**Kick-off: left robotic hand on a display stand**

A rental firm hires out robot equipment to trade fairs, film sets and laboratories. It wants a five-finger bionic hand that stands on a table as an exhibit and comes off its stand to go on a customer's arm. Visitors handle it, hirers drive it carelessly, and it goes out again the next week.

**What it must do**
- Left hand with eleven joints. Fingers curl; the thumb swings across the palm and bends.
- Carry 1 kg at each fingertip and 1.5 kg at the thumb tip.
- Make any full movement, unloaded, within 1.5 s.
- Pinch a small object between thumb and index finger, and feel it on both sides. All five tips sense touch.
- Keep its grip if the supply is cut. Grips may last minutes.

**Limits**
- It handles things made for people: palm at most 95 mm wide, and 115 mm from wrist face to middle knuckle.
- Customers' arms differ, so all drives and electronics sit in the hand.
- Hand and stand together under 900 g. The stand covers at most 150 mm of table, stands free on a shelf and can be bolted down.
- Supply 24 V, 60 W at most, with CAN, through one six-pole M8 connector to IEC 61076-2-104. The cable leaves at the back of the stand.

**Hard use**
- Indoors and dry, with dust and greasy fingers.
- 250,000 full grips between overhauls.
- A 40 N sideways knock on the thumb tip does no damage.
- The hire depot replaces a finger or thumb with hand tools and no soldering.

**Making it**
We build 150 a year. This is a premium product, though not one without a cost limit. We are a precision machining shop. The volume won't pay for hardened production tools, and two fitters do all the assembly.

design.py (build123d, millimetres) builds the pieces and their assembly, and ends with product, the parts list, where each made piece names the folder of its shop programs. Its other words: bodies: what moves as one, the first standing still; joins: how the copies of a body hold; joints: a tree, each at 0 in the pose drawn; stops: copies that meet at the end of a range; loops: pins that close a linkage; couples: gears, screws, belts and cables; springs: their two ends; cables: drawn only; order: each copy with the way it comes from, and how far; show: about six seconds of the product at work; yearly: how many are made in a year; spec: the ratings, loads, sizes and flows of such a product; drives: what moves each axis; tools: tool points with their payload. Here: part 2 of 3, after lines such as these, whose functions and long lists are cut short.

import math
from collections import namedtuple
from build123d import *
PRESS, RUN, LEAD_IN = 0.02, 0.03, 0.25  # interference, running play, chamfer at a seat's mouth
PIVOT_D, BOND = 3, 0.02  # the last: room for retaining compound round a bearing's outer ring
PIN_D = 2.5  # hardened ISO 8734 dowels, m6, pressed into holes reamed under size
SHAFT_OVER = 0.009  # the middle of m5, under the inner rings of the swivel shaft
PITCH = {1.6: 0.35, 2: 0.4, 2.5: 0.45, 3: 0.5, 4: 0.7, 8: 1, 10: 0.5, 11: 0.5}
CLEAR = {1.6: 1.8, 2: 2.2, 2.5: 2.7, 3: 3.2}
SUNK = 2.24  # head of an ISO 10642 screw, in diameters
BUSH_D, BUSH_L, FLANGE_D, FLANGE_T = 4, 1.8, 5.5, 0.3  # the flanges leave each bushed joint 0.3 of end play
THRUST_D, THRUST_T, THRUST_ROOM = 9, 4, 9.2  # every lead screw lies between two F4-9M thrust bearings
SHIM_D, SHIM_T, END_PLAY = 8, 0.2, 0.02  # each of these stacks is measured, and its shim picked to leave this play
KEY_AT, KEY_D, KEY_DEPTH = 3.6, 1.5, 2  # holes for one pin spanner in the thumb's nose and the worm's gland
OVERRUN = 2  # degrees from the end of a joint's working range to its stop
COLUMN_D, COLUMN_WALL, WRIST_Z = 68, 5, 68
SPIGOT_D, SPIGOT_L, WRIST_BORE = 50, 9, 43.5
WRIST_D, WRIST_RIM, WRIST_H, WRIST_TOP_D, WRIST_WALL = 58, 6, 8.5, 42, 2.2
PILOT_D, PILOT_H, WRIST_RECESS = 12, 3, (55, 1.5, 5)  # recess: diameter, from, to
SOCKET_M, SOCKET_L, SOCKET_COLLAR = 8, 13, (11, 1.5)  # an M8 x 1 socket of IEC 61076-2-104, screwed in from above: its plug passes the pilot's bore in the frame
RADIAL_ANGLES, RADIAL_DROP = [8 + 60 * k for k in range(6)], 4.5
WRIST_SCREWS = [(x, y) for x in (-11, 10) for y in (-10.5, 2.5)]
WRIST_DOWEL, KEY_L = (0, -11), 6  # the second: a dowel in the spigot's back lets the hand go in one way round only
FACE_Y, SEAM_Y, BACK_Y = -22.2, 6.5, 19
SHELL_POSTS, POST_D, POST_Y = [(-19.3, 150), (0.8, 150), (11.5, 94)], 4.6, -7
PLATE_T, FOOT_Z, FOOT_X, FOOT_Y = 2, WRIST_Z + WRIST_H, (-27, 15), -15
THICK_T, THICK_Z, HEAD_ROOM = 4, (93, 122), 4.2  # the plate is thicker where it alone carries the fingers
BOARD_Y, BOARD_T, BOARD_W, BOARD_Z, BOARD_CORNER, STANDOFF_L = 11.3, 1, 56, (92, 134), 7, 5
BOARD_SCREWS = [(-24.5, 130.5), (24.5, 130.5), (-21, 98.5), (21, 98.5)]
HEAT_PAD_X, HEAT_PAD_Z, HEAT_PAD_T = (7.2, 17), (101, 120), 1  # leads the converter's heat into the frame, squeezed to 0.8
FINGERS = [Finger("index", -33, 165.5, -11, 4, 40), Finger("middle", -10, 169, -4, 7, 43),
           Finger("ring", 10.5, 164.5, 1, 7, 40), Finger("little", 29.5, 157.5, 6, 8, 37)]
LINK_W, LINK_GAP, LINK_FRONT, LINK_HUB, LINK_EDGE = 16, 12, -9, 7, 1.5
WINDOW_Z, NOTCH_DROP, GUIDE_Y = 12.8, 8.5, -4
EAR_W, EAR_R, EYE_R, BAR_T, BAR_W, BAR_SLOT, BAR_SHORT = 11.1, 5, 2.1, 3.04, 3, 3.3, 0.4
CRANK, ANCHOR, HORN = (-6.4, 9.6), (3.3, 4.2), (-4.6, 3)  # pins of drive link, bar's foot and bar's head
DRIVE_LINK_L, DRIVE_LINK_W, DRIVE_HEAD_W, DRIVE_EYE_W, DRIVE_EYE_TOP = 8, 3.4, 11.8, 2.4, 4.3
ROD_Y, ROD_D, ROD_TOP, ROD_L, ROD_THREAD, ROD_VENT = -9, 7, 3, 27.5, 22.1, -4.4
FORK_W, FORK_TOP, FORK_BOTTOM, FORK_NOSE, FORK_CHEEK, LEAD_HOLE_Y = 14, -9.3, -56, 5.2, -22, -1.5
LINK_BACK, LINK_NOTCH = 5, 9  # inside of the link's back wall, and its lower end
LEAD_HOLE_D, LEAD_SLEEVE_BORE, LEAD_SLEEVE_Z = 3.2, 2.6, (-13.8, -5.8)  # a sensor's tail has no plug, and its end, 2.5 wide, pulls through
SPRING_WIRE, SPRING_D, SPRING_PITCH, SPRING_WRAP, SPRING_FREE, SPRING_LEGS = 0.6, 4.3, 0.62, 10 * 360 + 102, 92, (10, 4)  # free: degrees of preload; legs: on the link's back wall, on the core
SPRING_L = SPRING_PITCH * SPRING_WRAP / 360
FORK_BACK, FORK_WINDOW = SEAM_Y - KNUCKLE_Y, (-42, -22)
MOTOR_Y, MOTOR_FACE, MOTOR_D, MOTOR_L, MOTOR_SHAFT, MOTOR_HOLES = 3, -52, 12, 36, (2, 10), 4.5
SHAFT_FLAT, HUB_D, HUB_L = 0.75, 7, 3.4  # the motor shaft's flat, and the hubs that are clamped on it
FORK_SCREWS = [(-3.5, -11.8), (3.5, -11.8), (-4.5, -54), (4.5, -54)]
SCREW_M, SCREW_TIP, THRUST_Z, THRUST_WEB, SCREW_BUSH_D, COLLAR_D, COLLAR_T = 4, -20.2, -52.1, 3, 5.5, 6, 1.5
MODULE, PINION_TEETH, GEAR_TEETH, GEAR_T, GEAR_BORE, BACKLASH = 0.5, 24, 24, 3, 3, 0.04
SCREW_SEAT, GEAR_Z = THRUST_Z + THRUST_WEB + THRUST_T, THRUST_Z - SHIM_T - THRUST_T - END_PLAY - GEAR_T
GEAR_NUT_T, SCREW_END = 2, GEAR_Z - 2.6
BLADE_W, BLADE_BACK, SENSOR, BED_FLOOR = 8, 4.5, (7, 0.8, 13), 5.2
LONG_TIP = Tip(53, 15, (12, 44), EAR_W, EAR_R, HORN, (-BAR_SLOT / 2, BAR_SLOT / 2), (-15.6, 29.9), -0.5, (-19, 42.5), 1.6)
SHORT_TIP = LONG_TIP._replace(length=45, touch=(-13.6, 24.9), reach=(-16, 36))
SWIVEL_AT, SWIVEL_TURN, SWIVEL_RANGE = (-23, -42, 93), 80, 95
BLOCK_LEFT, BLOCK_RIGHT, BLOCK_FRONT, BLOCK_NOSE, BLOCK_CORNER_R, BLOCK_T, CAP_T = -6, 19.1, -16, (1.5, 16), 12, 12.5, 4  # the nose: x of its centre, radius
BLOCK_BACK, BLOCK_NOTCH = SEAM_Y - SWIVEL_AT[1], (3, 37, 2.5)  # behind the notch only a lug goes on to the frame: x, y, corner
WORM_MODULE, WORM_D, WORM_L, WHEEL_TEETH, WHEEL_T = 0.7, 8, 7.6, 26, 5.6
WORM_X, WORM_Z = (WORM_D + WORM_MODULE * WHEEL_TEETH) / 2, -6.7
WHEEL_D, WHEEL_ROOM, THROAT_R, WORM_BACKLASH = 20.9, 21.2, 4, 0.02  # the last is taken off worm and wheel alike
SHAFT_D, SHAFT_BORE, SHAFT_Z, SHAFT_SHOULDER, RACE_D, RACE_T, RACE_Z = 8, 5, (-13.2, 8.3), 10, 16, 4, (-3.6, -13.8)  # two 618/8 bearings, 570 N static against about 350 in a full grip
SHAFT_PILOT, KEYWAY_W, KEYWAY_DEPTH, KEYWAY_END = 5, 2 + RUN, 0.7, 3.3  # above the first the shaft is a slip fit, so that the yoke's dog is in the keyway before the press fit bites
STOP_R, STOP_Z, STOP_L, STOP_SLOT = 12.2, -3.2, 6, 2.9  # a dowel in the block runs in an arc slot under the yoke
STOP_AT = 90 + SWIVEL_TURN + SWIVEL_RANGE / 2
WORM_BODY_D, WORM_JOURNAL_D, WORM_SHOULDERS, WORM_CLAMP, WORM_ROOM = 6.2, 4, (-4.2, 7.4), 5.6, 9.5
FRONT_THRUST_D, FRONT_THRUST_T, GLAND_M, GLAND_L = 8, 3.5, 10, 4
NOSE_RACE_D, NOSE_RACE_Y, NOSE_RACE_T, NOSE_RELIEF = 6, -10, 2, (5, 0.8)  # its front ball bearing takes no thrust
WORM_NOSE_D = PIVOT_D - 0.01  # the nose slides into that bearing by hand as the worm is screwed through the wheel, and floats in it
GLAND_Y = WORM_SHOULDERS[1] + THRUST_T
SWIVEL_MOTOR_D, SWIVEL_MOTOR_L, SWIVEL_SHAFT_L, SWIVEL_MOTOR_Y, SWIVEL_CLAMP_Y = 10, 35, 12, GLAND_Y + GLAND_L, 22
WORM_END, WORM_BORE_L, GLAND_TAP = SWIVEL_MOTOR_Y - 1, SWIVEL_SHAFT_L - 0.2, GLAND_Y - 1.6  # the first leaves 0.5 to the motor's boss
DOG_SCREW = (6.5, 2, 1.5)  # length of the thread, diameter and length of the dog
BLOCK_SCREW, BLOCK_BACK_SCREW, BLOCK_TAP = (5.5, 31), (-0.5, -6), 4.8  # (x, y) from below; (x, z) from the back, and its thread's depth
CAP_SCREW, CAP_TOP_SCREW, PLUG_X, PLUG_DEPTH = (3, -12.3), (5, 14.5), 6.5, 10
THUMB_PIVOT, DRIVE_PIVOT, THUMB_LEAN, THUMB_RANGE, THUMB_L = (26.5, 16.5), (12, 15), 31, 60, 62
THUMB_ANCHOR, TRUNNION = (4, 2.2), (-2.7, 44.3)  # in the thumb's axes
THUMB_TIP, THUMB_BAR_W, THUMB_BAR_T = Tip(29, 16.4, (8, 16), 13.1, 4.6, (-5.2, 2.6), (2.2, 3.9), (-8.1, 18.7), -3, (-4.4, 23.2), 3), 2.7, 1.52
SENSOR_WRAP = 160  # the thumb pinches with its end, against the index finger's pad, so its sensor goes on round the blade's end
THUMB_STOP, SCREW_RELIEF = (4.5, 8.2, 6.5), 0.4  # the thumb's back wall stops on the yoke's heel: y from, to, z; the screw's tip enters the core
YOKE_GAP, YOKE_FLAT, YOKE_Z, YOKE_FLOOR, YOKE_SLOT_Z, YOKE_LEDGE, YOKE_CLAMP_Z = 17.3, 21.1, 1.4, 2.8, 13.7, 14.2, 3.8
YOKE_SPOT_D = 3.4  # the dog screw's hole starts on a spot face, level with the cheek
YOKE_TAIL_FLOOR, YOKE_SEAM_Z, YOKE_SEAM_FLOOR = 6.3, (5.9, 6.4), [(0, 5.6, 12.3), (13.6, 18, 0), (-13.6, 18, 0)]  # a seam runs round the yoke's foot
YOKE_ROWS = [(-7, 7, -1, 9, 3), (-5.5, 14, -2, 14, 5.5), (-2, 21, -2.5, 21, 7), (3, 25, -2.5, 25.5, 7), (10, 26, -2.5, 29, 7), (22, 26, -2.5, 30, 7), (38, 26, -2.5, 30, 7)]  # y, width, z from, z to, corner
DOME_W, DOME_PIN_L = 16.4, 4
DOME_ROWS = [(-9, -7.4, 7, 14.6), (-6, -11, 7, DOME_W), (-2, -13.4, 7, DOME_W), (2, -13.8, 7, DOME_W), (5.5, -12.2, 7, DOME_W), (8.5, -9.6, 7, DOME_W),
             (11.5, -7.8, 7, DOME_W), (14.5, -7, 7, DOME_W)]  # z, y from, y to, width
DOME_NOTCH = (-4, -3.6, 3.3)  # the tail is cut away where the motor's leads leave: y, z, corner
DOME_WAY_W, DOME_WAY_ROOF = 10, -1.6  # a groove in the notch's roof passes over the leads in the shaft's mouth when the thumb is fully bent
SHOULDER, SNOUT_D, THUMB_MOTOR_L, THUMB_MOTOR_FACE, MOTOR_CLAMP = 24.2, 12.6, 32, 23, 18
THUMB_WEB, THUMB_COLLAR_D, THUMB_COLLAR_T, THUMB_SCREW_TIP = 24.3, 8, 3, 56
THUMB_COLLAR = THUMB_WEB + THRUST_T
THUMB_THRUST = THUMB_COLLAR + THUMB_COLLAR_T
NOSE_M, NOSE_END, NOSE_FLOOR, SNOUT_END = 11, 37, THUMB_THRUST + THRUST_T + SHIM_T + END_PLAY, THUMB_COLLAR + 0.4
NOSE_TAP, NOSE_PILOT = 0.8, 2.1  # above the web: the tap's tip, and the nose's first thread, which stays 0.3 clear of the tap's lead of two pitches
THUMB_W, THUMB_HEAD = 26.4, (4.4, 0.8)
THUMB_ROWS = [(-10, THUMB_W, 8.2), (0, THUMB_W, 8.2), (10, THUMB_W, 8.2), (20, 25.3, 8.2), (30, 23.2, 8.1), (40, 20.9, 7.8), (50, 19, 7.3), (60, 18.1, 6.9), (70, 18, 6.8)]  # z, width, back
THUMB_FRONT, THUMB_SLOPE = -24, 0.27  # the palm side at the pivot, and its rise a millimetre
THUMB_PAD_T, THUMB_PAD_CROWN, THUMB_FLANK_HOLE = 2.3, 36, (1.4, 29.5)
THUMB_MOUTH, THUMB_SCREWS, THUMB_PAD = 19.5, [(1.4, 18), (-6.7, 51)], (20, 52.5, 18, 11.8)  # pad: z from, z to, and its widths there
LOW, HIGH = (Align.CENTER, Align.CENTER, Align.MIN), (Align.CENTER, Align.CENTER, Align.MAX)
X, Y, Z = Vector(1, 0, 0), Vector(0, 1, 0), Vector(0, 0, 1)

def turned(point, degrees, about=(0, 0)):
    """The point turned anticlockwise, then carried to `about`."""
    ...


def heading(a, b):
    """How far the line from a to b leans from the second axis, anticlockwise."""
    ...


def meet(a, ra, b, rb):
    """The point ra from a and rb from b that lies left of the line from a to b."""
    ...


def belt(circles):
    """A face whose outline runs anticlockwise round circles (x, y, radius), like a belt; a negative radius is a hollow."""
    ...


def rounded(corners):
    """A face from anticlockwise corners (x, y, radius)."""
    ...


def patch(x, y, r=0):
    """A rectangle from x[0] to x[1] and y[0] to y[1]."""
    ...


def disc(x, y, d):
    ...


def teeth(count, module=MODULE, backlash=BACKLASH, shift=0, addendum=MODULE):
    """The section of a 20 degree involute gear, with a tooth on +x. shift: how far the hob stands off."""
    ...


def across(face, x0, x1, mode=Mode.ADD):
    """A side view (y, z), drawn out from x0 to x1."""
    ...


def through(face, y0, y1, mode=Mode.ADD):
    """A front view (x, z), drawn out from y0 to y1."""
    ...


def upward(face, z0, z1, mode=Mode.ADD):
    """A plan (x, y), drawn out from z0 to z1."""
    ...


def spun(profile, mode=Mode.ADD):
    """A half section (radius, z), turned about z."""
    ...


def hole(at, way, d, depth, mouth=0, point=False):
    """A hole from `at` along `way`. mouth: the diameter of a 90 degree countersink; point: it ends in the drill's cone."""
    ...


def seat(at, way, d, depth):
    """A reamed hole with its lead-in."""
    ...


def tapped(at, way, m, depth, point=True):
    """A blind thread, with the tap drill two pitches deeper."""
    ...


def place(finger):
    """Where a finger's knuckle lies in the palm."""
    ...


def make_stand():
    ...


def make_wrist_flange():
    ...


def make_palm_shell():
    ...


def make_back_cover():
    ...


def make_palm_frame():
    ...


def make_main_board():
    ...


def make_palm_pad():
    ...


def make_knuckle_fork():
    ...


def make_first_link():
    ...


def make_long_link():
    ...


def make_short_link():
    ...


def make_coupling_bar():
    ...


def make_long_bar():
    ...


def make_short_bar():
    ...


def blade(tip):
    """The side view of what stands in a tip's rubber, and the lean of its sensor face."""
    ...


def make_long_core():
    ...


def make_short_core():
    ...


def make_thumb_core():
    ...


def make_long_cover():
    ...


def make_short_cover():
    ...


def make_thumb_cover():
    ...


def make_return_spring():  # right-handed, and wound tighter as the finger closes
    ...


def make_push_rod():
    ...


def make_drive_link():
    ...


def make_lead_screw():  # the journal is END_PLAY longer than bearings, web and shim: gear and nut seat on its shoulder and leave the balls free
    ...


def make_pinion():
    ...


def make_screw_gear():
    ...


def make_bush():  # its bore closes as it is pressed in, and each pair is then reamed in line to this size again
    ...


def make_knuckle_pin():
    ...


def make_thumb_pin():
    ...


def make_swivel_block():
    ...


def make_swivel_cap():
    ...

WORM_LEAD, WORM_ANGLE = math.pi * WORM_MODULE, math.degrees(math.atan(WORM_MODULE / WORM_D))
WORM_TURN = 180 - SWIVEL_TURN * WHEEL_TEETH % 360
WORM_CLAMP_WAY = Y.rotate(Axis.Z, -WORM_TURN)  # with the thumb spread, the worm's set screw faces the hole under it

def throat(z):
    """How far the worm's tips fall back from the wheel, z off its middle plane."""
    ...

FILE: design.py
def make_worm_wheel():  # hobbed by plunging, so that its teeth wrap the worm and bear along lines
    r, pilot, shoulder, low, high, (start, end) = (SHAFT_D + SHAFT_OVER) / 2, SHAFT_D / 2 - RUN, SHAFT_SHOULDER / 2, RACE_Z[1] + RACE_T, RACE_Z[0], SHAFT_Z
    pitch, key = WORM_MODULE * WHEEL_TEETH / 2, KEYWAY_W / 2
    twist = math.degrees(math.tan(math.radians(WORM_ANGLE)) / pitch)
    with BuildPart() as wheel:
        loft([Pos(0, 0, WORM_Z + z) * Rot(0, 0, z * twist) * teeth(WHEEL_TEETH, WORM_MODULE, WORM_BACKLASH, throat(z), WORM_MODULE + 0.1 + 0.3 * abs(z))
              for z in (k * WHEEL_T / 4 for k in range(-2, 3))])
        rim = patch((0, WHEEL_D / 2), (low, high)) - disc(pitch + WORM_MODULE + THROAT_R, WORM_Z, 2 * THROAT_R)
        revolve(Plane.XZ * rim, Axis.Z, mode=Mode.INTERSECT)
        spun([(0, start), (r - 0.3, start), (r, start + 0.3), (r, low), (shoulder, low), (shoulder, high), (r, high), (r, SHAFT_PILOT - 0.2), (pilot, SHAFT_PILOT),
              (pilot, end - 0.3), (pilot - 0.3, end), (0, end)])
        hole((0, 0, end), -Z, SHAFT_BORE, end - start)
        across(belt([(0, KEYWAY_END, key), (0, end + key, key)]), SHAFT_D / 2 - KEYWAY_DEPTH, SHAFT_D, Mode.SUBTRACT)
    return wheel.part


def make_worm():  # case-hardened, with ground journals
    tip, root, half = WORM_D / 2 + WORM_MODULE, WORM_D / 2 - 1.25 * WORM_MODULE, WORM_L / 2
    gap = lambda r: WORM_LEAD / 4 + WORM_BACKLASH / 2 + (r - WORM_D / 2) * math.tan(math.radians(20))
    groove = Plane.XZ * Face(Wire.make_polygon([(root, -gap(root)), (tip + 0.1, -gap(tip + 0.1)), (tip + 0.1, gap(tip + 0.1)), (root, gap(root))]))
    one_turn = Solid.sweep(groove, Edge.make_helix(WORM_LEAD, WORM_LEAD, WORM_D / 2), is_frenet=True)
    body, nose, rear, (front, back) = WORM_BODY_D / 2, WORM_NOSE_D / 2, WORM_JOURNAL_D / 2, WORM_SHOULDERS
    bevel = (tip - body) * math.tan(math.radians(30))  # blunts the thread's ends
    with BuildPart() as worm:
        spun([(0, -half), (body, -half), (tip, bevel - half), (tip, half - bevel), (body, half), (0, half)])
        for k in range(-3, 3):
            add(one_turn.moved(Pos(0, 0, k * WORM_LEAD)), mode=Mode.SUBTRACT)
        spun([(0, NOSE_RACE_Y), (nose - 0.3, NOSE_RACE_Y), (nose, NOSE_RACE_Y + 0.3), (nose, front), (body, front), (body, back), (rear, back), (rear, WORM_END - 0.3), (rear - 0.3, WORM_END), (0, WORM_END)])
        hole((0, 0, WORM_END), -Z, MOTOR_SHAFT[0] + PRESS, WORM_BORE_L, point=True)
        hole(WORM_CLAMP_WAY * body + Z * WORM_CLAMP, -WORM_CLAMP_WAY, 2, body)
    return worm.part


def make_worm_gland():  # screwed in until the worm has no end play; thread locker and the motor, clamped against its back, keep it there
    r, bore = GLAND_M / 2, (WORM_JOURNAL_D + RUN) / 2
    with BuildPart() as gland:
        spun([(bore, 0), (r - 0.35, 0), (r, 0.35), (r, GLAND_L - 0.35), (r - 0.35, GLAND_L), (bore, GLAND_L)])
        for x in (-KEY_AT, KEY_AT):
            hole((x, 0, GLAND_L), -Z, KEY_D, KEY_DEPTH, point=True)
    return gland.part


# ---- Thumb

YOKE_ANCHOR = turned(THUMB_ANCHOR, -THUMB_LEAN, THUMB_PIVOT)


def make_thumb_yoke():
    gap, flat, hub_foot = YOKE_GAP / 2, YOKE_FLAT / 2, RACE_Z[0] + RACE_T
    swing = SWIVEL_RANGE / 2 + OVERRUN - math.degrees((STOP_SLOT - PIN_D) / 2 / STOP_R)
    with BuildSketch() as stop_slot:
        SlotArc(Edge.make_circle(STOP_R, start_angle=90 - swing, end_angle=90 + swing), STOP_SLOT)
    with BuildPart() as yoke:
        loft([Plane.XZ.offset(-y) * patch((-w / 2, w / 2), (z0, z1), r) for y, w, z0, z1, r in YOKE_ROWS])
        heel = [turned((y, THUMB_STOP[2]), -THUMB_LEAN - OVERRUN, THUMB_PIVOT) for y in THUMB_STOP[1::-1]]
        across(belt([(-9, YOKE_Z, 0), (14, YOKE_Z + 9, 9), (*heel[0], 0), (*heel[1], 0), (*DRIVE_PIVOT, 8.5), (-9, 17.5, 0)]), -15, 15, Mode.INTERSECT)
        sweep_of_cheeks = rounded([(-4, 27, 0), (9.5, 10, 8), (19.5, 5.8, 8), (40, 4.8, 0), (40, 27, 0)])
        across(sweep_of_cheeks, flat, 15, Mode.SUBTRACT)
        across(sweep_of_cheeks, -15, -flat, Mode.SUBTRACT)
        upward(patch((-15, 15), (-9, YOKE_SEAM_FLOOR[1][1] - 1)) - belt(YOKE_SEAM_FLOOR), *YOKE_SEAM_Z, Mode.SUBTRACT)
        for y0, y1, floor, r in ((15, 28.7, YOKE_LEDGE, 1.3), (-2.5, 23.5, YOKE_TAIL_FLOOR, 4.5), (5.1, 23.5, YOKE_FLOOR, 2.5)):
            upward(patch((-gap, gap), (y0, y1), r), floor, 30, Mode.SUBTRACT)
        upward(patch(THUMB_TIP.slot, (20, 38)), YOKE_SLOT_Z, 30, Mode.SUBTRACT)
        # The hub is pressed on the shaft, down to the upper bearing's inner ring
        upward(disc(0, 0, SHAFT_SHOULDER), hub_foot, YOKE_Z)
        hole((0, 0, hub_foot), Z, SHAFT_D - PRESS, SHAFT_Z[1] + 1 - hub_foot, mouth=SHAFT_D - PRESS + 2 * LEAD_IN, point=True)
        upward(stop_slot.sketch, hub_foot, YOKE_FLOOR + 0.4, Mode.SUBTRACT)
        hole((flat, 0, YOKE_CLAMP_Z), X, YOKE_SPOT_D, 5)
        hole((flat, 0, YOKE_CLAMP_Z), -X, 3, flat)
        hole((flat, *THUMB_PIVOT), -X, BUSH_D, YOKE_FLAT)
        hole((flat, *DRIVE_PIVOT), -X, PIVOT_D - PRESS, YOKE_FLAT)
        hole((flat, *YOKE_ANCHOR), -X, PIN_D - PRESS, flat + 2.8, point=True)
    return yoke.part


def make_thumb_dome():
    side, tail = DOME_W / 2, DOME_ROWS[0][0]
    with BuildPart() as dome:
        loft([Plane.XY.offset(z) * patch((-w / 2, w / 2), (y0, y1), 5) for z, y0, y1, w in DOME_ROWS])
        upward(patch((-side, side), DOME_ROWS[-1][1:3], 5), DOME_ROWS[-1][0], SHOULDER)
        across(rounded([(-20, tail - 1, 0), (DOME_NOTCH[0], tail - 1, 0), DOME_NOTCH, (-20, DOME_NOTCH[1], 0)]), -side - 1, side + 1, Mode.SUBTRACT)
        upward(patch((-DOME_WAY_W / 2, DOME_WAY_W / 2), (-20, 0)), tail - 1, DOME_WAY_ROOF, Mode.SUBTRACT)
        upward(disc(0, 0, SNOUT_D), SHOULDER, SNOUT_END)
        # The motor goes in from behind, the screw and its bearings from the front; the web between takes the screw's push
        seat((0, 0, tail), Z, MOTOR_D + BOND, THUMB_MOTOR_FACE - tail)
        hole((0, 0, tail), Z, SCREW_M + 0.3, SNOUT_END - tail)
        hole((0, 0, SNOUT_END), -Z, NOSE_M - PITCH[NOSE_M], SNOUT_END - THUMB_WEB)
        hole((0, 0, SNOUT_END), -Z, NOSE_M, SNOUT_END - THUMB_WEB - NOSE_TAP)
        hole((side + 1, 0, 0), -X, BUSH_D, DOME_W + 2)
        hole((side + 1, 0, MOTOR_CLAMP), -X, 2, DOME_W + 2)
    return dome.part


def make_dome_pin():  # tapped through, so that a screw can pull it
    r = PIVOT_D / 2
    with BuildPart() as pin:
        spun([(0.8, 0), (r - 0.2, 0), (r, 0.2), (r, DOME_PIN_L), (0.8, DOME_PIN_L)])
    return pin.part


def make_thumb_nose():  # screwed into the dome until its rim seats; it takes the screw's pull, and its end wall is the screw's bush
    r, pilot, floor = NOSE_M / 2, (NOSE_M - PITCH[NOSE_M]) / 2 - 0.1, NOSE_FLOOR
    with BuildPart() as nose:
        spun([(THRUST_ROOM / 2, THUMB_WEB), (pilot, THUMB_WEB), (pilot, THUMB_WEB + NOSE_PILOT - 0.35), (r, THUMB_WEB + NOSE_PILOT), (r, NOSE_END - 0.8), (r - 0.8, NOSE_END),
              ((SCREW_M + RUN) / 2, NOSE_END), ((SCREW_M + RUN) / 2, floor), (THRUST_ROOM / 2, floor)])
        for x in (-KEY_AT, KEY_AT):
            hole((x, 0, NOSE_END), -Z, KEY_D, NOSE_END - floor)
    return nose.part


def make_thumb_screw():
    r, collar, back = SCREW_M / 2, THUMB_COLLAR_D / 2, THUMB_MOTOR_FACE + 0.8
    with BuildPart() as screw:
        spun([(0, back), (r - 0.2, back), (r, back + 0.2), (r, THUMB_COLLAR), (collar, THUMB_COLLAR), (collar, THUMB_THRUST), (r, THUMB_THRUST),
              (r, THUMB_SCREW_TIP - 0.5), (r - 0.5, THUMB_SCREW_TIP), (0, THUMB_SCREW_TIP)])
        hole((0, 0, back), Z, MOTOR_SHAFT[0] + PRESS, 9.9, point=True)
        hole((collar, 0, THUMB_COLLAR + THUMB_COLLAR_T / 2), -X, 2, collar)
    return screw.part


def make_thumb_nut():
    r = PIVOT_D / 2 - 0.015
    with BuildPart() as nut:
        spun([(0, -9.6), (r - 0.3, -9.6), (r, -9.3), (r, -6.9), (2.4, -6.9), (2.4, -3.5), (3.5, -3.5), (3.5, 3.5), (2.4, 3.5), (2.4, 6.9), (r, 6.9), (r, 9.3), (r - 0.3, 9.6), (0, 9.6)])
        upward(patch((-2.4, 2.4), (-5, 5)), -10, 10, Mode.INTERSECT)
        hole((3, 0, 0), -X, SCREW_M, 6)
    return nut.part


def thumb_front(z):
    return THUMB_FRONT + THUMB_SLOPE * z


def thumb_half(side):
    """The half of the thumb on that side of its middle plane."""
    cut = lambda face, depth: across(face, *sorted((0, side * depth)), Mode.SUBTRACT)
    with BuildPart() as half:
        loft([Plane.XY.offset(z) * patch((-w / 2, w / 2), (thumb_front(z), back), 3.5) for z, w, back in THUMB_ROWS])
        across(belt([(0, 0, 9), (9, 52, 0), (1.2, THUMB_L, 5.3), (-10.5, 53, 0), (-19.4, THUMB_MOUTH, 0), (-10.5, 3.5, 4)]), *sorted((0, side * 15)), Mode.INTERSECT)
        cut(rounded([(-30, -15, 0), (15, -15, 0), (15, THUMB_STOP[2], 0), (6.8, THUMB_STOP[2], 0), (6.8, 14, 2.5), (-6, 14, 2.5), (-8, 17, 2.5), (-30, 17, 0)]), 11)
        cut(rounded([(-24, 10, 0), (6.8, 10, 0), (6.7, 34, 2.5), (-13, 34, 2.5), (-17.8, THUMB_MOUTH, 0), (-24, THUMB_MOUTH, 0)]), 8.6)
        cut(rounded([(-12, 28, 0), (6.5, 28, 0), (5.6, 55, 0), (12, 55, 0), (12, 72, 0), (-14, 72, 0), (-14, 54, 0), (-4.3, 54, 0), (-5, 48.4, 1.7), (-9.1, 48.4, 1.7), (-13, 34, 0)]), 7)
        cut(rounded([(-14.5, 15, 2.5), (-2.5, 12, 0), (-2.5, 29, 2.5), (-11.5, 29, 2.5)]), 10.2)
        with Locations(Plane.YZ), Locations(THUMB_SCREWS[0]):
            Cylinder(1.6, 9, align=LOW if side > 0 else HIGH)
        for y, z, d in ((0, 0, PIVOT_D), (0, THUMB_L, PIVOT_D - PRESS), (*TRUNNION, PIVOT_D)):
            hole((0, y, z), X * side, d, 15)
        for y, z in THUMB_SCREWS:
            if side > 0:
                tapped((0, y, z), X, 1.6, 4.8)
            else:
                hole((0, y, z), -X, CLEAR[1.6], 15)
                hole((-(10 if z < 30 else 6), y, z), -X, 3.3, 8)
        if side < 0:
            hole((0, *THUMB_FLANK_HOLE), -X, CLEAR[1.6], 15)
    return half.part


def make_thumb_near_half():
    return thumb_half(-1)


def make_thumb_far_half():
    return thumb_half(1)


THUMB_HORN = (THUMB_TIP.horn[0], THUMB_L + THUMB_TIP.horn[1])


def make_thumb_bar():  # cranked to pass behind the nut
    line = [THUMB_ANCHOR, (4.9, 21), (3.4, 50.2), (-3.2, 60.7), THUMB_HORN]
    with BuildPart() as bar:
        with BuildSketch():
            for a, b in zip(line, line[1:]):
                add(belt([(*a, THUMB_BAR_W / 2), (*b, THUMB_BAR_W / 2)]))
            with Locations(line[0], line[-1]):
                Circle(EYE_R)
                Circle((PIN_D + RUN) / 2, mode=Mode.SUBTRACT)
        extrude(amount=THUMB_BAR_T)
    return bar.part


def make_thumb_pad():
    start, end, wide, narrow = THUMB_PAD
    length = math.dist((thumb_front(start), start), (thumb_front(end), end))
    with BuildPart() as pad:
        upward(rounded([(-wide / 2, 0, 2), (wide / 2, 0, 2), (narrow / 2, length, 2), (-narrow / 2, length, 2)]), 0, THUMB_PAD_T)
        through(disc(0, THUMB_PAD_T - 0.01 - THUMB_PAD_CROWN, 2 * THUMB_PAD_CROWN), -1, length + 1, Mode.INTERSECT)
    return pad.part


# ---- Bought parts, to their catalogue sizes

def key_socket(z, across_flats, depth):
    upward(Face(Wire.make_polygon([turned((across_flats / math.sqrt(3), 0), 60 * k) for k in range(6)])), z - depth, z, Mode.SUBTRACT)


def cap_screw(m, length):
    head, key = {1.6: (3, 1.5), 2: (3.8, 1.5), 2.5: (4.5, 2), 3: (5.5, 2.5)}[m]
    with BuildPart() as screw:
        spun([(0, -length), (0.38 * m, -length), (m / 2, 0.12 * m - length), (m / 2, 0), (head / 2, 0), (head / 2, 0.9 * m), (head / 2 - 0.08 * m, m), (0, m)])
        key_socket(m, key, 0.55 * m)
    return screw.part


def sunk_screw(m, length):
    with BuildPart() as screw:
        spun([(0, -length), (0.4 * m, -length), (m / 2, 0.1 * m - length), (m / 2, (1 - SUNK) * m / 2), (SUNK * m / 2, 0), (0, 0)])
        key_socket(0, {2: 1.3, 2.5: 1.5, 3: 2}[m], 0.44 * m)
    return screw.part


def set_screw(m, length):
    with BuildPart() as screw:
        spun([(0, -length), (0.38 * m, -length), (m / 2, 0.12 * m - length), (m / 2, 0), (0, 0)])
        key_socket(0, {2: 0.9, 2.5: 1.3, 3: 1.5}[m], 0.39 * min(length, 4))
    return screw.part


def dog_screw():
    length, dog_d, dog_l = DOG_SCREW
    with BuildPart() as screw:
        spun([(0, -length - dog_l), (dog_d / 2, -length - dog_l), (dog_d / 2, -length), (1.2, -length), (1.5, 0.3 - length), (1.5, 0), (0, 0)])
        key_socket(0, 1.5, 2)
    return screw.part


def dowel(d, length):
    with BuildPart() as pin:
        Cylinder(d / 2, length, align=LOW)
        chamfer(pin.edges().filter_by(GeomType.CIRCLE), d / 10)
    return pin.part


def ring(bore, outside, z0, z1):
    with BuildPart() as part:
        spun([(bore / 2, z0), (outside / 2, z0), (outside / 2, z1), (bore / 2, z1)])
    return part.part


def ball_bearing(bore, outside, width):
    """Inner ring, and outer ring with balls and shields."""
    split = bore + 0.325 * (outside - bore)
    return ring(bore, split, 0, width), ring(split + 0.1, outside, 0, width)


def thrust_bearing(bore, outside, height):
    """Shaft washer with its cage of balls, on z = 0, and housing washer."""
    return ring(bore, outside - 0.2, 0, height - 1), ring(bore + 0.2, outside, height - 1, height)


def gear_nut():
    with BuildPart() as nut:
        with BuildSketch():
            RegularPolygon(2.5, 6, major_radius=False)
            Circle(1.25, mode=Mode.SUBTRACT)
        extrude(amount=GEAR_NUT_T)
    return nut.part


def e_clip(groove, outside):
    jaw, end = 0.42 * groove, outside / 2 + 0.2
    with BuildPart() as clip:
        with BuildSketch():
            Circle(outside / 2)
            Circle(groove / 2, mode=Mode.SUBTRACT)
            Polygon((0, -jaw), (1, -jaw), (end, -jaw - 0.3), (end, jaw + 0.3), (1, jaw), (0, jaw), align=None, mode=Mode.SUBTRACT)
        extrude(amount=0.6)
    return clip.part


def standoff():
    with BuildPart() as post:
        with BuildSketch():
            RegularPolygon(1.75, 6, major_radius=False)
        extrude(amount=STANDOFF_L)
        Cylinder(1, 4, align=HIGH)
        hole((0, 0, STANDOFF_L), -Z, 2, 4)
    return post.part


def gearmotor(d, length, tapped_face, shaft_l=MOTOR_SHAFT[1]):
    """Case (encoder, motor and planetary head behind z = 0) and output shaft with its flat."""
    shaft_d = MOTOR_SHAFT[0]
    with BuildPart() as case:
        spun([(0, -length), (d / 2 - 0.6, -length), (d / 2 - 0.6, 4 - length), (d / 2, 4 - length), (d / 2, -11.4), (d / 2 - 0.3, -11.4), (d / 2 - 0.3, -11), (d / 2, -11),
              (d / 2, 0), (1.98, 0), (1.98, 0.5), (shaft_d / 2 + 0.03, 0.5), (shaft_d / 2 + 0.03, -4), (0, -4)])
        for x in (-MOTOR_HOLES, MOTOR_HOLES) if tapped_face else ():
            hole((x, 0, 0), -Z, 1.6, 2.6)
    with BuildPart() as shaft:
        spun([(0, -3.9), (shaft_d / 2, -3.9), (shaft_d / 2, shaft_l - 0.2), (shaft_d / 2 - 0.2, shaft_l), (0, shaft_l)])
        upward(patch((SHAFT_FLAT, 2), (-2, 2)), 1, shaft_l, Mode.SUBTRACT)
    return case.part, shaft.part


def tactile_film():
    with BuildPart() as film:
        upward(patch((-SENSOR[0] / 2, SENSOR[0] / 2), (0, SENSOR[1])), -SENSOR[2], 0)
    return film.part


def wrapped_film():
    r, side = THUMB_TIP.end, SENSOR[0] / 2
    with BuildPart() as film:
        revolve(patch((-side, side), (0, SENSOR[1])), Axis((0, r, 0), -X), SENSOR_WRAP)
        add(tactile_film())
    return film.part


def heat_pad():
    with BuildPart() as pad:
        through(patch(HEAT_PAD_X, HEAT_PAD_Z), SEAM_Y + THICK_T, SEAM_Y + THICK_T + HEAT_PAD_T)
    return pad.part


def wrist_socket():
    r, (collar_d, collar_t) = SOCKET_M / 2, SOCKET_COLLAR
    with BuildPart() as socket:
        spun([(0, collar_t), (collar_d / 2, collar_t), (collar_d / 2, 0), (r, 0), (r, -SOCKET_L), (3, -SOCKET_L), (3, 6 - SOCKET_L), (0, 6 - SOCKET_L)])
        upward(patch((-r - 1, r + 1), (-collar_d, collar_d)), -SOCKET_L, collar_t, Mode.INTERSECT)
        with Locations((0, 0, 6 - SOCKET_L)), PolarLocations(1.8, 6):
            Cylinder(0.3, 4.5, align=HIGH)
    return socket.part


def tail_socket():
    """A flip-lock socket for a sensor's tail: its mouth faces -y, and lies where a header's does."""
    with BuildPart() as part:
        upward(patch((-2, 2), (1.5, 5.3)), 0, 1)
        upward(patch((-1.3, 1.3), (1.5, 3.5)), 0.33, 0.67, Mode.SUBTRACT)
    return part.part


def header(wide, deep, high):
    """A side-entry socket with its keyed plug in it: the mouth faces -y, the plug's back is at y = 0."""
    with BuildPart() as part:
        upward(patch((-wide / 2, wide / 2), (1.5, 1.5 + deep)), 0, high)
        upward(patch((0.8 - wide / 2, wide / 2 - 0.8), (0, 1.5)), 0.3, high - 0.3)
    return part.part



def at(frame, y, z, lean=0):
    """A frame at (y, z) of another one, turned about x."""
    return frame * Pos(0, y, z) * Rot(lean, 0, 0)


def along_x(frame, x, y=0, z=0, way=1):
    """A turned part's place: its axis points along x."""
    return frame * Pos(x, y, z) * Rot(0, 90 * way, 0)


def along_y(x, y, z):
    return Pos(x, y, z) * Rot(-90, 0, 0)


def flat_bar(frame, x):
    """A sheet piece's place: its flat (x, y) becomes the frame's (y, z)."""
    return frame * Plane.YZ.offset(x).location


Pose = namedtuple("Pose", "fork link tip bar rod drive_link motor screw")


def finger_pose(finger, bend):
    fork, crank, joint = place(finger), turned(CRANK, bend), turned((0, finger.link), bend)
    rod = (ROD_Y, crank[1] - math.sqrt(DRIVE_LINK_L ** 2 - (crank[0] - ROD_Y) ** 2))
    horn = meet(ANCHOR, finger.link - BAR_SHORT, joint, math.hypot(*HORN))
    return Pose(fork, at(fork, 0, 0, bend), at(fork, *joint, heading(joint, horn) - heading((0, 0), HORN)), at(fork, *ANCHOR, heading(ANCHOR, horn)),
                at(fork, *rod), at(fork, *rod, heading(rod, crank)), at(fork, MOTOR_Y, MOTOR_FACE, 180), at(fork, ROD_Y, 0))


POSES = [finger_pose(finger, finger.bend) for finger in FINGERS]
INDEX, MIDDLE, RING, LITTLE = POSES
BLOCK = Pos(*SWIVEL_AT)
YOKE = BLOCK * Rot(0, 0, SWIVEL_TURN)
WORM = BLOCK * along_y(WORM_X, 0, WORM_Z)
WORM_CLAMPED = WORM * Rot(0, 0, 90)
SWIVEL_MOTOR = Pos(0, 0, SWIVEL_MOTOR_Y) * Rot(180, 0, 0)
THUMB = at(YOKE, *THUMB_PIVOT, -THUMB_LEAN)
THUMB_END = at(THUMB, 0, THUMB_L)
NUT_AT = turned(TRUNNION, -THUMB_LEAN, THUMB_PIVOT)
DOME = at(YOKE, *DRIVE_PIVOT, heading(DRIVE_PIVOT, NUT_AT))
NUT = at(DOME, 0, math.dist(DRIVE_PIVOT, NUT_AT))
BOARD = Plane((0, BOARD_Y, BOARD_Z[0]), x_dir=-X, z_dir=Y).location
WRIST = Pos(0, 0, WRIST_Z)
TIPS = [(pose.tip, tip) for pose, tip in zip(POSES, (SHORT_TIP, LONG_TIP, LONG_TIP, SHORT_TIP))] + [(THUMB_END, THUMB_TIP)]
# Sockets on the board, from its lower edge and seen from the back: x, y, and the turn that points the mouth outward
MOTOR_SOCKETS = [(15.6, 42, 180), (5.2, 42, 180), (-5.2, 42, 180), (-15.6, 42, 180), (13, 0, 0), (3, 0, 0)]
SENSOR_SOCKETS = [(28, 31, 90), (28, 24, 90), (-28, 24, -90), (-28, 31, -90), (28, 15, 90)]
POWER_SOCKET = (-9.5, 0, 0)


def on_board(x, y, turn):
    return BOARD * Pos(x, y, BOARD_T) * Rot(0, 0, turn) * Pos(0, -0.9, 0)


def sensor_place(frame, tip):
    _, foot, lean, face = blade(tip)
    return at(frame, *foot, lean) * Pos(0, 0, face)

def spring_place(pose, finger):
    """A return spring lies round the joint pin, turned so that its long leg ends on the link's back wall."""
    r = SPRING_D / 2
    lean = math.asin((LINK_BACK - SPRING_WIRE / 2) / math.hypot(r, SPRING_LEGS[0])) - math.atan(r / SPRING_LEGS[0])
    return along_x(pose.link, -SPRING_L / 2, 0, finger.link) * Rot(0, 0, 90 + math.degrees(lean))


if __name__ == "__main__":
    fork, first, bar, bush = make_knuckle_fork(), make_first_link(), make_coupling_bar(), make_bush()
    long_core, short_core, long_cover, short_cover = make_long_core(), make_short_core(), make_long_cover(), make_short_cover()
    rod, drive_link, lead_screw, pinion, gear, knuckle_pin = make_push_rod(), make_drive_link(), make_lead_screw(), make_pinion(), make_screw_gear(), make_knuckle_pin()
    motor, motor_shaft = gearmotor(MOTOR_D, MOTOR_L, True)
    thumb_motor, thumb_shaft = gearmotor(MOTOR_D, THUMB_MOTOR_L, False)
    swivel_motor, swivel_shaft = gearmotor(SWIVEL_MOTOR_D, SWIVEL_MOTOR_L, False, SWIVEL_SHAFT_L)
    swivel_inner, swivel_outer = ball_bearing(SHAFT_D, RACE_D, RACE_T)
    nose_inner, nose_outer = ball_bearing(PIVOT_D, NOSE_RACE_D, NOSE_RACE_T)
    thrust_cage, thrust_washer = thrust_bearing(SCREW_M, THRUST_D, THRUST_T)
    thumb_cage, thumb_washer = thrust_bearing(SCREW_M, THRUST_D, THRUST_T)
    front_cage, front_washer = thrust_bearing(PIVOT_D, FRONT_THRUST_D, FRONT_THRUST_T)
    rear_cage, rear_washer = thrust_bearing(WORM_JOURNAL_D, THRUST_D, THRUST_T)
    front_thrust, rear_thrust = WORM * Pos(0, 0, WORM_SHOULDERS[0]) * Rot(180, 0, 0), WORM * Pos(0, 0, WORM_SHOULDERS[1])
    finger_thrusts = [Pos(0, 0, THRUST_Z - SHIM_T - THRUST_T), Pos(0, 0, SCREW_SEAT) * Rot(180, 0, 0)]
    thumb_thrusts = [Pos(0, 0, THUMB_THRUST), Pos(0, 0, THUMB_COLLAR) * Rot(180, 0, 0)]
    pin_6, pin_10, pin_12, pin_16, joint_pin, dome_pin = *(dowel(PIN_D, length) for length in (6, 10, 12, 16)), dowel(PIVOT_D, LINK_W), make_dome_pin()
    cap_16x4, cap_2x5, cap_2x20, cap_3x6 = cap_screw(1.6, 4), cap_screw(2, 5), cap_screw(2, 20), cap_screw(3, 6)
    sunk_2x5, sunk_25x6, sunk_3x12, hub_screw = sunk_screw(2, 5), sunk_screw(2.5, 6), sunk_screw(3, 12), set_screw(2, 2.5)
    nut, clip, film, post, motor_header, sensor_header = gear_nut(), e_clip(2.3, 6), tactile_film(), standoff(), header(8, 4.25, 2.9), tail_socket()
    sleeve, screw_bush = ring(LEAD_SLEEVE_BORE, LEAD_HOLE_D - RUN, *LEAD_SLEEVE_Z), ring(SCREW_M, SCREW_BUSH_D + PRESS, 0, THRUST_WEB)
    shim, spring = ring(SCREW_M + 0.1, SHIM_D, 0, SHIM_T), make_return_spring()

    assembly = Compound(children=[
        Location() * make_stand(),  # Stand-1
        WRIST * make_wrist_flange(),  # Wrist flange-1
        Location() * make_palm_frame(),  # Palm frame-1
        Location() * make_palm_shell(),  # Palm shell-1
        Location() * make_back_cover(),  # Back cover-1
        Location() * make_palm_pad(),  # Palm pad-1
        *[Rot(0, 0, a) * along_x(WRIST, COLUMN_D / 2, 0, -RADIAL_DROP) * sunk_3x12 for a in RADIAL_ANGLES],  # Stand screw
        *[Pos(x, y, FOOT_Z - WRIST_WALL) * Rot(180, 0, 0) * cap_3x6 for x, y in WRIST_SCREWS],  # Wrist screw
        Pos(*WRIST_DOWEL, FOOT_Z - WRIST_WALL) * pin_6,  # Wrist dowel-1
        WRIST * along_y(0, WRIST_BORE / 2, -RADIAL_DROP) * pin_6,  # Wrist dowel-2
        Pos(0, 0, FOOT_Z + PILOT_H) * wrist_socket(),  # Wrist socket-1
        *[along_y(x, SEAM_Y + PLATE_T, z) * cap_2x20 for x, z in SHELL_POSTS],  # Shell screw
        BOARD * make_main_board(),  # Main board-1
        Location() * heat_pad(),  # Heat pad-1
        *[along_y(x, BOARD_Y + BOARD_T, z) * post for x, z in BOARD_SCREWS],  # Standoff
        *[along_y(x, BACK_Y, z) * sunk_2x5 for x, z in BOARD_SCREWS],  # Cover screw
        *[on_board(*s) * motor_header for s in MOTOR_SOCKETS],  # Motor connector
        *[on_board(*s) * sensor_header for s in SENSOR_SOCKETS],  # Sensor connector
        on_board(*POWER_SOCKET) * header(12.75, 6, 2),  # Power connector-1

        *[p.fork * fork for p in POSES],  # Knuckle fork
        *[p.fork * along_y(x, FORK_BACK + PLATE_T, z) * cap_2x5 for p in POSES for x, z in FORK_SCREWS],  # Fork screw
        *[at(p.fork, LEAD_HOLE_Y, 0) * sleeve for p in POSES],  # Lead sleeve
        *[p.motor * motor for p in POSES],  # Gearmotor
        *[p.motor * motor_shaft for p in POSES],  # Gearmotor shaft
        *[p.motor * Pos(x, 0, 2.2) * cap_16x4 for p in POSES for x in (-MOTOR_HOLES, MOTOR_HOLES)],  # Motor screw
        *[at(p.fork, MOTOR_Y, GEAR_Z) * Rot(0, 0, 90) * pinion for p in POSES],  # Pinion
        *[along_x(p.fork, SHAFT_FLAT + 2.5, MOTOR_Y, GEAR_Z - HUB_L / 2) * hub_screw for p in POSES],  # Pinion clamp
        *[p.screw * Pos(0, 0, GEAR_Z) * Rot(0, 0, 90 + 180 / GEAR_TEETH) * gear for p in POSES],  # Screw gear
        *[p.screw * lead_screw for p in POSES],  # Lead screw
        *[p.screw * Pos(0, 0, GEAR_Z - GEAR_NUT_T) * nut for p in POSES],  # Gear nut
        *[p.screw * Pos(0, 0, THRUST_Z) * screw_bush for p in POSES],  # Screw bush
        *[p.screw * where * thrust_cage for p in POSES for where in finger_thrusts],  # Thrust cage
        *[p.screw * where * thrust_washer for p in POSES for where in finger_thrusts],  # Thrust washer
        *[p.screw * Pos(0, 0, THRUST_Z - SHIM_T) * shim for p in POSES],  # Shim
        *[p.rod * rod for p in POSES],  # Push rod
        *[along_x(p.rod, -3) * pin_6 for p in POSES],  # Rod pin
        *[p.drive_link * drive_link for p in POSES],  # Drive link
        *[p.link * first for p in (INDEX, RING)],  # First link
        MIDDLE.link * make_long_link(),  # Long link-1
        LITTLE.link * make_short_link(),  # Short link-1
        *[along_x(p.link, LINK_W / 2) * knuckle_pin for p in POSES],  # Knuckle pin
        *[along_x(p.link, -LINK_W / 2 - 0.68) * clip for p in POSES],  # Knuckle clip
        *[along_x(p.link, -LINK_W / 2, *CRANK) * pin_16 for p in POSES],  # Crank pin
        *[along_x(p.link, -LINK_W / 2, GUIDE_Y, f.link / 2 + 1) * pin_16 for p, f in zip(POSES, FINGERS)],  # Lead guide
        *[along_x(p.link, -LINK_W / 2, 0, f.link) * joint_pin for p, f in zip(POSES, FINGERS)],  # Joint pin
        *[spring_place(p, f) * spring for p, f in zip(POSES, FINGERS)],  # Return spring
        *[flat_bar(p.bar, -BAR_T / 2) * bar for p in (INDEX, RING)],  # Coupling bar
        flat_bar(MIDDLE.bar, -BAR_T / 2) * make_long_bar(),  # Long bar-1
        flat_bar(LITTLE.bar, -BAR_T / 2) * make_short_bar(),  # Short bar-1
        *[along_x(p.fork, -5, *ANCHOR) * pin_10 for p in POSES],  # Anchor pin
        *[along_x(p.tip, -5, *HORN) * pin_10 for p in POSES],  # Horn pin
        *[p.tip * long_core for p in (MIDDLE, RING)],  # Long core
        *[p.tip * short_core for p in (INDEX, LITTLE)],  # Short core
        *[p.tip * long_cover for p in (MIDDLE, RING)],  # Long cover
        *[p.tip * short_cover for p in (INDEX, LITTLE)],  # Short cover
        *[sensor_place(*tip) * film for tip in TIPS[:4]],  # Touch sensor
        *[along_x(frame, side * EAR_W / 2, way=side) * bush for p in POSES for frame in (p.fork, p.tip) for side in (-1, 1)],  # Bush

        BLOCK * make_swivel_block(),  # Swivel block-1
        BLOCK * make_swivel_cap(),  # Swivel cap-1
        BLOCK * Pos(*BLOCK_SCREW, FOOT_Z - SWIVEL_AT[2]) * Rot(180, 0, 0) * sunk_screw(2.5, 16),  # Block screw-1
        BLOCK * Pos(*turned((STOP_R, 0), STOP_AT), STOP_Z) * dowel(PIN_D, STOP_L),  # Swivel stop-1
        BLOCK * along_y(BLOCK_BACK_SCREW[0], BLOCK_BACK + PLATE_T, BLOCK_BACK_SCREW[1]) * sunk_25x6,  # Block back screw-1
        BLOCK * Pos(*CAP_SCREW, -BLOCK_T - CAP_T) * Rot(180, 0, 0) * sunk_screw(2, 8),  # Cap screw-1
        BLOCK * Pos(*CAP_TOP_SCREW, 0) * sunk_screw(2, 16),  # Long cap screw-1
        BLOCK * Pos(PLUG_X, BLOCK_FRONT, WORM_Z) * Rot(90, 0, 0) * sunk_25x6,  # Grease plug-1
        along_x(BLOCK, WORM_X - SWIVEL_MOTOR_D / 2 - 8, SWIVEL_CLAMP_Y, WORM_Z, -1) * set_screw(3, 8),  # Swivel motor clamp-1
        YOKE * make_worm_wheel(),  # Worm wheel-1
        YOKE * ring(SHAFT_BORE - 1, SHAFT_BORE - RUN, SHAFT_Z[0] - 0.2, SHAFT_Z[1] + 0.2),  # Shaft sleeve-1
        *[BLOCK * Pos(0, 0, z) * swivel_inner for z in RACE_Z],  # Swivel bearing inner
        *[BLOCK * Pos(0, 0, z) * swivel_outer for z in RACE_Z],  # Swivel bearing outer
        WORM * Rot(0, 0, WORM_TURN) * make_worm(),  # Worm-1
        front_thrust * front_cage,  # Worm front cage-1
        front_thrust * front_washer,  # Worm front washer-1
        rear_thrust * rear_cage,  # Worm rear cage-1
        rear_thrust * rear_washer,  # Worm rear washer-1
        WORM * Pos(0, 0, GLAND_Y) * make_worm_gland(),  # Worm gland-1
        WORM * SWIVEL_MOTOR * swivel_motor,  # Swivel motor-1
        WORM_CLAMPED * SWIVEL_MOTOR * swivel_shaft,  # Swivel motor shaft-1
        along_x(WORM_CLAMPED, SHAFT_FLAT + 2.5, 0, WORM_CLAMP) * hub_screw,  # Worm clamp-1
        WORM * Pos(0, 0, NOSE_RACE_Y) * nose_inner,  # Nose bearing inner-1
        WORM * Pos(0, 0, NOSE_RACE_Y) * nose_outer,  # Nose bearing outer-1

        YOKE * make_thumb_yoke(),  # Thumb yoke-1
        along_x(YOKE, SHAFT_D / 2 - KEYWAY_DEPTH + DOG_SCREW[0] + DOG_SCREW[2], 0, YOKE_CLAMP_Z) * dog_screw(),  # Yoke clamp-1
        *[along_x(THUMB, side * YOKE_FLAT / 2, way=side) * bush for side in (-1, 1)],  # Bush
        *[along_x(DOME, side * DOME_W / 2, way=side) * bush for side in (-1, 1)],  # Bush
        *[along_x(THUMB_END, side * THUMB_TIP.ear_w / 2, way=side) * bush for side in (-1, 1)],  # Bush
        DOME * make_thumb_dome(),  # Thumb dome-1
        *[along_x(DOME, side * (YOKE_FLAT / 2 - DOME_PIN_L), way=side) * dome_pin for side in (-1, 1)],  # Dome pin
        *[along_x(DOME, side * (MOTOR_D / 2 + 2), 0, MOTOR_CLAMP, side) * set_screw(2, 2) for side in (-1, 1)],  # Thumb motor clamp
        DOME * Pos(0, 0, THUMB_MOTOR_FACE) * thumb_motor,  # Thumb motor-1
        DOME * Pos(0, 0, THUMB_MOTOR_FACE) * thumb_shaft,  # Thumb motor shaft-1
        DOME * make_thumb_screw(),  # Thumb screw-1
        along_x(DOME, SHAFT_FLAT + 3, 0, THUMB_COLLAR + THUMB_COLLAR_T / 2) * set_screw(2, 3),  # Thumb screw clamp-1
        *[DOME * where * thumb_cage for where in thumb_thrusts],  # Thumb thrust cage
        *[DOME * where * thumb_washer for where in thumb_thrusts],  # Thumb thrust washer
        DOME * Pos(0, 0, THUMB_THRUST + THRUST_T) * shim,  # Shim-5
        DOME * make_thumb_nose(),  # Thumb nose-1
        along_x(NUT, 0) * make_thumb_nut(),  # Thumb nut-1
        THUMB * make_thumb_near_half(),  # Thumb near half-1
        THUMB * make_thumb_far_half(),  # Thumb far half-1
        along_x(THUMB, -THUMB_W / 2, way=-1) * make_thumb_pin(),  # Thumb pin-1
        along_x(THUMB, THUMB_W / 2 + 0.68, way=-1) * clip,  # Thumb clip-1
        along_x(THUMB_END, -9) * dowel(3, 18),  # Thumb joint pin-1
        along_x(THUMB, -10, *THUMB_SCREWS[0], -1) * cap_screw(1.6, 14),  # Thumb root screw-1
        along_x(THUMB, -6, *THUMB_SCREWS[1], -1) * cap_screw(1.6, 10),  # Thumb end screw-1
        at(THUMB, thumb_front(THUMB_PAD[0]), THUMB_PAD[0], 90 + heading((thumb_front(0), 0), (thumb_front(THUMB_L), THUMB_L))) * make_thumb_pad(),  # Thumb pad-1
        flat_bar(THUMB, sum(THUMB_TIP.slot) / 2 - THUMB_BAR_T / 2) * make_thumb_bar(),  # Thumb bar-1
        along_x(THUMB, -2, *THUMB_ANCHOR) * pin_10,  # Anchor pin-5
        along_x(THUMB, -6, *THUMB_HORN) * pin_12,  # Thumb horn pin-1
        THUMB_END * make_thumb_core(),  # Thumb core-1
        sensor_place(*TIPS[4]) * wrapped_film(),  # Thumb sensor-1
        THUMB_END * make_thumb_cover(),  # Thumb cover-1
    ])


# ---- The product

def spot(frame, *xyz):
    return [round(v, 4) for v in (frame * Pos(*xyz)).position]


def way(frame, *xyz):
    return [round(v, 6) for v in ((frame * Pos(*xyz)).position - frame.position).normalized()]


def made(folder, material, finish, **more):
    return {"folder": folder, "material": material, "finish": finish, **more}


def thread(male, m, start, end):
    return {"male": male, "d": m, "pitch": PITCH[m], "from": list(start), "to": list(end)}


def hinge(name, on, moves, frame, axis=(1, 0, 0), **more):
    return {"name": name, "type": "hinge", "on": on, "moves": moves, "at": spot(frame, 0, 0, 0), "axis": way(frame, *axis), **more}


def loop(first, second, frame, y, z):
    return {"between": [first, second], "at": spot(frame, 0, y, z), "axis": way(frame, 1, 0, 0)}


def put(copies, frame, direction, travel, **more):
    return {"put": copies.split(", "), "from": way(frame, *direction), "travel": travel, **more}


def lead(d, finish, *points):
    """A cable through points (body, frame, place, direction)."""
    return {"d": d, "finish": finish, "through": [[body, spot(frame, *xyz), way(frame, *direction)] for body, frame, xyz, direction in points]}


def wires(d, *points):
    """Six single wires through points as for a lead, each with the step from wire to wire, and a stagger where they lie in two rows."""
    def beside(k, body, frame, xyz, direction, step, stagger=(0, 0, 0)):
        return body, frame, tuple(Vector(xyz) + Vector(step) * (k - 2.5) + Vector(stagger) * (k % 2 - 0.5)), direction
    return [lead(d, "black plastic", *(beside(k, *point) for point in points)) for k in range(6)]


WORLD = Location()
RIGHT, LEFT, BACK, FRONT, UP, DOWN = (1, 0, 0), (-1, 0, 0), (0, 1, 0), (0, -1, 0), (0, 0, 1), (0, 0, -1)
AL7075, AL6061, BRONZE, STAINLESS, NBR = "aluminium 7075-T6", "aluminium 6061-T6", "phosphor bronze", "stainless steel 303", "rubber NBR"
POLISHED, RUBBER = "polished aluminium", "#26282b rubber"
GEARMOTOR = "coreless DC gear motor 12 x 36, 12 V, 4.1 ohm, planetary 28:1, 1120 rpm, 56 mNm at 0.73 A, 64 at 0.83 A, with magnetic encoder"
THUMB_GEARMOTOR = "coreless DC gear motor 12 x 32, 12 V, 4.8 ohm, planetary 35:1, 975 rpm, 62 mNm at 0.7 A, 73 at 0.83 A, with magnetic encoder and slanting side leads of high-flex wire"
SWIVEL_GEARMOTOR = "coreless DC gear motor 10 x 35, 12 V, 10.5 ohm, planetary 84:1, 350 rpm, 87 mNm at 0.4 A, 99 at 0.46 A, shaft 2 x 12, with magnetic encoder"

pieces = {
    "Stand": made("stand", "PA12", "#232325 plastic"),
    "Wrist flange": made("wrist_flange", AL6061, POLISHED, threads=[thread(False, SOCKET_M, (0, 0, WRIST_H - WRIST_WALL), (0, 0, WRIST_H + PILOT_H))]),
    "Palm frame": made("palm_frame", AL7075, "#55565a anodised aluminium"),
    "Palm shell": made("palm_shell", AL6061, POLISHED),
    "Back cover": made("back_cover", "PA12", "#8d8e90 paint"),
    "Palm pad": made("palm_pad", NBR, "#303338 rubber"),
    "Main board": made("main_board", "FR4", "green"),
    "Knuckle fork": made("knuckle_fork", AL7075, "#55565a anodised aluminium"),
    "First link": made("first_link", AL7075, POLISHED),
    "Long link": made("long_link", AL7075, POLISHED),
    "Short link": made("short_link", AL7075, POLISHED),
    "Coupling bar": made("coupling_bar", "stainless steel 304", "stainless steel"),
    "Long bar": made("long_bar", "stainless steel 304", "stainless steel"),
    "Short bar": made("short_bar", "stainless steel 304", "stainless steel"),
    "Thumb bar": made("thumb_bar", "stainless spring steel 301", "stainless steel"),
    "Long core": made("long_core", AL7075, "aluminium"),
    "Short core": made("short_core", AL7075, "aluminium"),
    "Thumb core": made("thumb_core", AL7075, "aluminium"),
    "Long cover": made("long_cover", NBR, RUBBER),
    "Short cover": made("short_cover", NBR, RUBBER),
    "Thumb cover": made("thumb_cover", NBR, RUBBER),
    "Thumb pad": made("thumb_pad", NBR, RUBBER),
    "Return spring": made("return_spring", "spring steel", "steel", flexible=True),
    "Push rod": made("push_rod", BRONZE, "bronze", threads=[thread(False, SCREW_M, (0, 0, -ROD_L), (0, 0, ROD_THREAD - ROD_L))]),
    "Drive link": made("drive_link", BRONZE, "bronze"),
    "Lead screw": made("lead_screw", STAINLESS, "stainless steel", threads=[thread(True, SCREW_M, (0, 0, SCREW_TIP), (0, 0, SCREW_SEAT + COLLAR_T + 1.5)), thread(True, 2.5, (0, 0, SCREW_END), (0, 0, GEAR_Z + 0.2))]),
    "Pinion": made("pinion", STAINLESS, "stainless steel"),
    "Screw gear": made("screw_gear", "brass C360", "brass"),
    "Bush": made("bush", BRONZE, "bronze"),
    "Knuckle pin": made("knuckle_pin", STAINLESS, "stainless steel"),
    "Swivel block": made("swivel_block", AL6061, POLISHED, threads=[thread(False, GLAND_M, (WORM_X, SWIVEL_MOTOR_Y, WORM_Z), (WORM_X, GLAND_TAP, WORM_Z))]),
    "Swivel cap": made("swivel_cap", AL6061, "#1b1b1d anodised aluminium"),
    "Worm wheel": made("worm_wheel", BRONZE, "bronze"),
    "Worm": made("worm", "case-hardening steel 16MnCr5", "blackened steel"),
    "Worm gland": made("worm_gland", BRONZE, "bronze", threads=[thread(True, GLAND_M, (0, 0, 0), (0, 0, GLAND_L))]),
    "Thumb yoke": made("thumb_yoke", AL7075, POLISHED),
    "Thumb dome": made("thumb_dome", AL7075, POLISHED, threads=[thread(False, NOSE_M, (0, 0, SNOUT_END), (0, 0, THUMB_WEB + NOSE_TAP))]),
    "Dome pin": made("dome_pin", STAINLESS, "stainless steel", threads=[thread(False, 1.6, (0, 0, 0), (0, 0, DOME_PIN_L))]),
    "Thumb screw": made("thumb_screw", STAINLESS, "stainless steel", threads=[thread(True, SCREW_M, (0, 0, THUMB_SCREW_TIP), (0, 0, NOSE_END))]),
    "Thumb nut": made("thumb_nut", BRONZE, "bronze", threads=[thread(False, SCREW_M, (-2.4, 0, 0), (2.4, 0, 0))]),
    "Thumb near half": made("thumb_near_half", AL6061, POLISHED),
    "Thumb far half": made("thumb_far_half", AL6061, POLISHED),
    "Thumb nose": made("thumb_nose", BRONZE, "bronze", threads=[thread(True, NOSE_M, (0, 0, THUMB_WEB + NOSE_PILOT), (0, 0, SNOUT_END + 1))]),
    "Thumb pin": made("thumb_pin", STAINLESS, "stainless steel"),
    "Gearmotor": {"bought": GEARMOTOR, "finish": "nickel", "grams": 15, "threads": [thread(False, 1.6, (x, 0, 0), (x, 0, -2.6)) for x in (-MOTOR_HOLES, MOTOR_HOLES)]},
    "Gearmotor shaft": {"bought": GEARMOTOR, "finish": "steel", "grams": 0.3},
    "Thumb motor": {"bought": THUMB_GEARMOTOR, "finish": "nickel", "grams": 13},
    "Thumb motor shaft": {"bought": THUMB_GEARMOTOR, "finish": "steel", "grams": 0.3},
    "Swivel motor": {"bought": SWIVEL_GEARMOTOR, "finish": "nickel", "grams": 10},
    "Swivel motor shaft": {"bought": SWIVEL_GEARMOTOR, "finish": "steel", "grams": 0.3},
    "Touch sensor": {"bought": "tactile sensor array 7 x 13, 3.3 V, I2C, on a flexible printed tail 1.6 x 0.12 with four tracks", "finish": "#b9742a plastic", "grams": 0.2},
    "Thumb sensor": {"bought": "flexible tactile sensor array 7 x 20, 3.3 V, I2C, on a flexible printed tail 1.6 x 0.12 with four tracks", "finish": "#b9742a plastic", "grams": 0.3},
    "Wrist socket": {"bought": "M8 power socket for rear mounting, 24 V supply and CAN, 6 poles of 1.5 A, with AWG 24 leads", "finish": "nickel", "grams": 4,
                     "threads": [thread(True, SOCKET_M, (0, 0, 0), (0, 0, -SOCKET_L))]},
    "Motor connector": {"bought": "JST SH 6-pole side-entry socket with keyed plug", "finish": "white plastic", "grams": 0.2},
    "Sensor connector": {"bought": "Hirose FH34SRJ-4S flip-lock socket for a flexible printed tail, 4 poles at 0.5", "finish": "black plastic", "grams": 0.03},
    "Power connector": {"bought": "Molex Pico-Lock 1.5 mm 6-pole side-entry socket with keyed plug, 3 A a contact", "finish": "white plastic", "grams": 0.4},
    "Standoff": {"bought": "hexagon standoff M2 x 5, male and female", "finish": "brass", "grams": 0.4, "threads": [thread(True, 2, (0, 0, 0), (0, 0, -4)), thread(False, 2, (0, 0, STANDOFF_L), (0, 0, 1))]},
    "Stand screw": {"bought": "ISO10642 M3x12", "finish": "blackened steel"},
    **{name: {"bought": what, "finish": "steel", "grams": grams} for names, what, grams in [
        (("Thrust cage", "Thrust washer", "Thumb thrust cage", "Thumb thrust washer", "Worm rear cage", "Worm rear washer"), "thrust ball bearing F4-9M, 4 x 9 x 4", 0.5),
        (("Swivel bearing inner", "Swivel bearing outer"), "open ball bearing 618/8, 8 x 16 x 4", 1.55), (("Worm front cage", "Worm front washer"), "thrust ball bearing F3-8M, 3 x 8 x 3.5", 0.4),
        (("Nose bearing inner", "Nose bearing outer"), "open ball bearing MR63, 3 x 6 x 2", 0.1)] for name in names},
    **{name: {"bought": f"hardened dowel pin ISO 8734, {d} m6 x {length}", "finish": "steel", "grams": round(0.0062 * d * d * length, 2)} for name, d, length in [
        ("Wrist dowel", PIN_D, 6), ("Rod pin", PIN_D, 6), ("Anchor pin", PIN_D, 10), ("Horn pin", PIN_D, 10), ("Thumb horn pin", PIN_D, 12), ("Crank pin", PIN_D, 16),
        ("Lead guide", PIN_D, 16), ("Joint pin", PIVOT_D, 16), ("Thumb joint pin", PIVOT_D, 18), ("Swivel stop", PIN_D, STOP_L)]},
    "Screw bush": {"bought": "plain bush ISO 3547, 4 x 5.5 x 3, lined with PTFE", "finish": "bronze", "grams": 0.2},
    "Shim": {"bought": "precision shim ring 4 x 8, picked from 0.1 to 0.5 in steps of 0.02", "finish": "steel", "grams": 0.06},
    "Heat pad": {"bought": "thermal gap pad 1 mm, 3 W/mK, self-adhesive", "finish": "grey rubber", "material": "silicone", "grams": 0.5},
    "Lead sleeve": {"bought": "silicone sleeve 2.6 x 3.2, as a grommet", "finish": "black rubber", "material": "silicone", "grams": 0.03},
    "Shaft sleeve": {"bought": "silicone sleeve 4 x 5, as a grommet", "finish": "black rubber", "material": "silicone", "grams": 0.1},
    # Set screws, gear nuts, the wrist socket, the worm's gland and the thumb's nose go in with medium thread locker.
    # The yoke's dog and the motors' clamps bear on thin walls: they are only seated, with 0.1 N m
    "Yoke clamp": {"bought": "set screw with dog point ISO 4028, M3 x 8", "finish": "blackened steel", "grams": 0.3, "threads": [thread(True, 3, (0, 0, 0), (0, 0, -DOG_SCREW[0]))]},
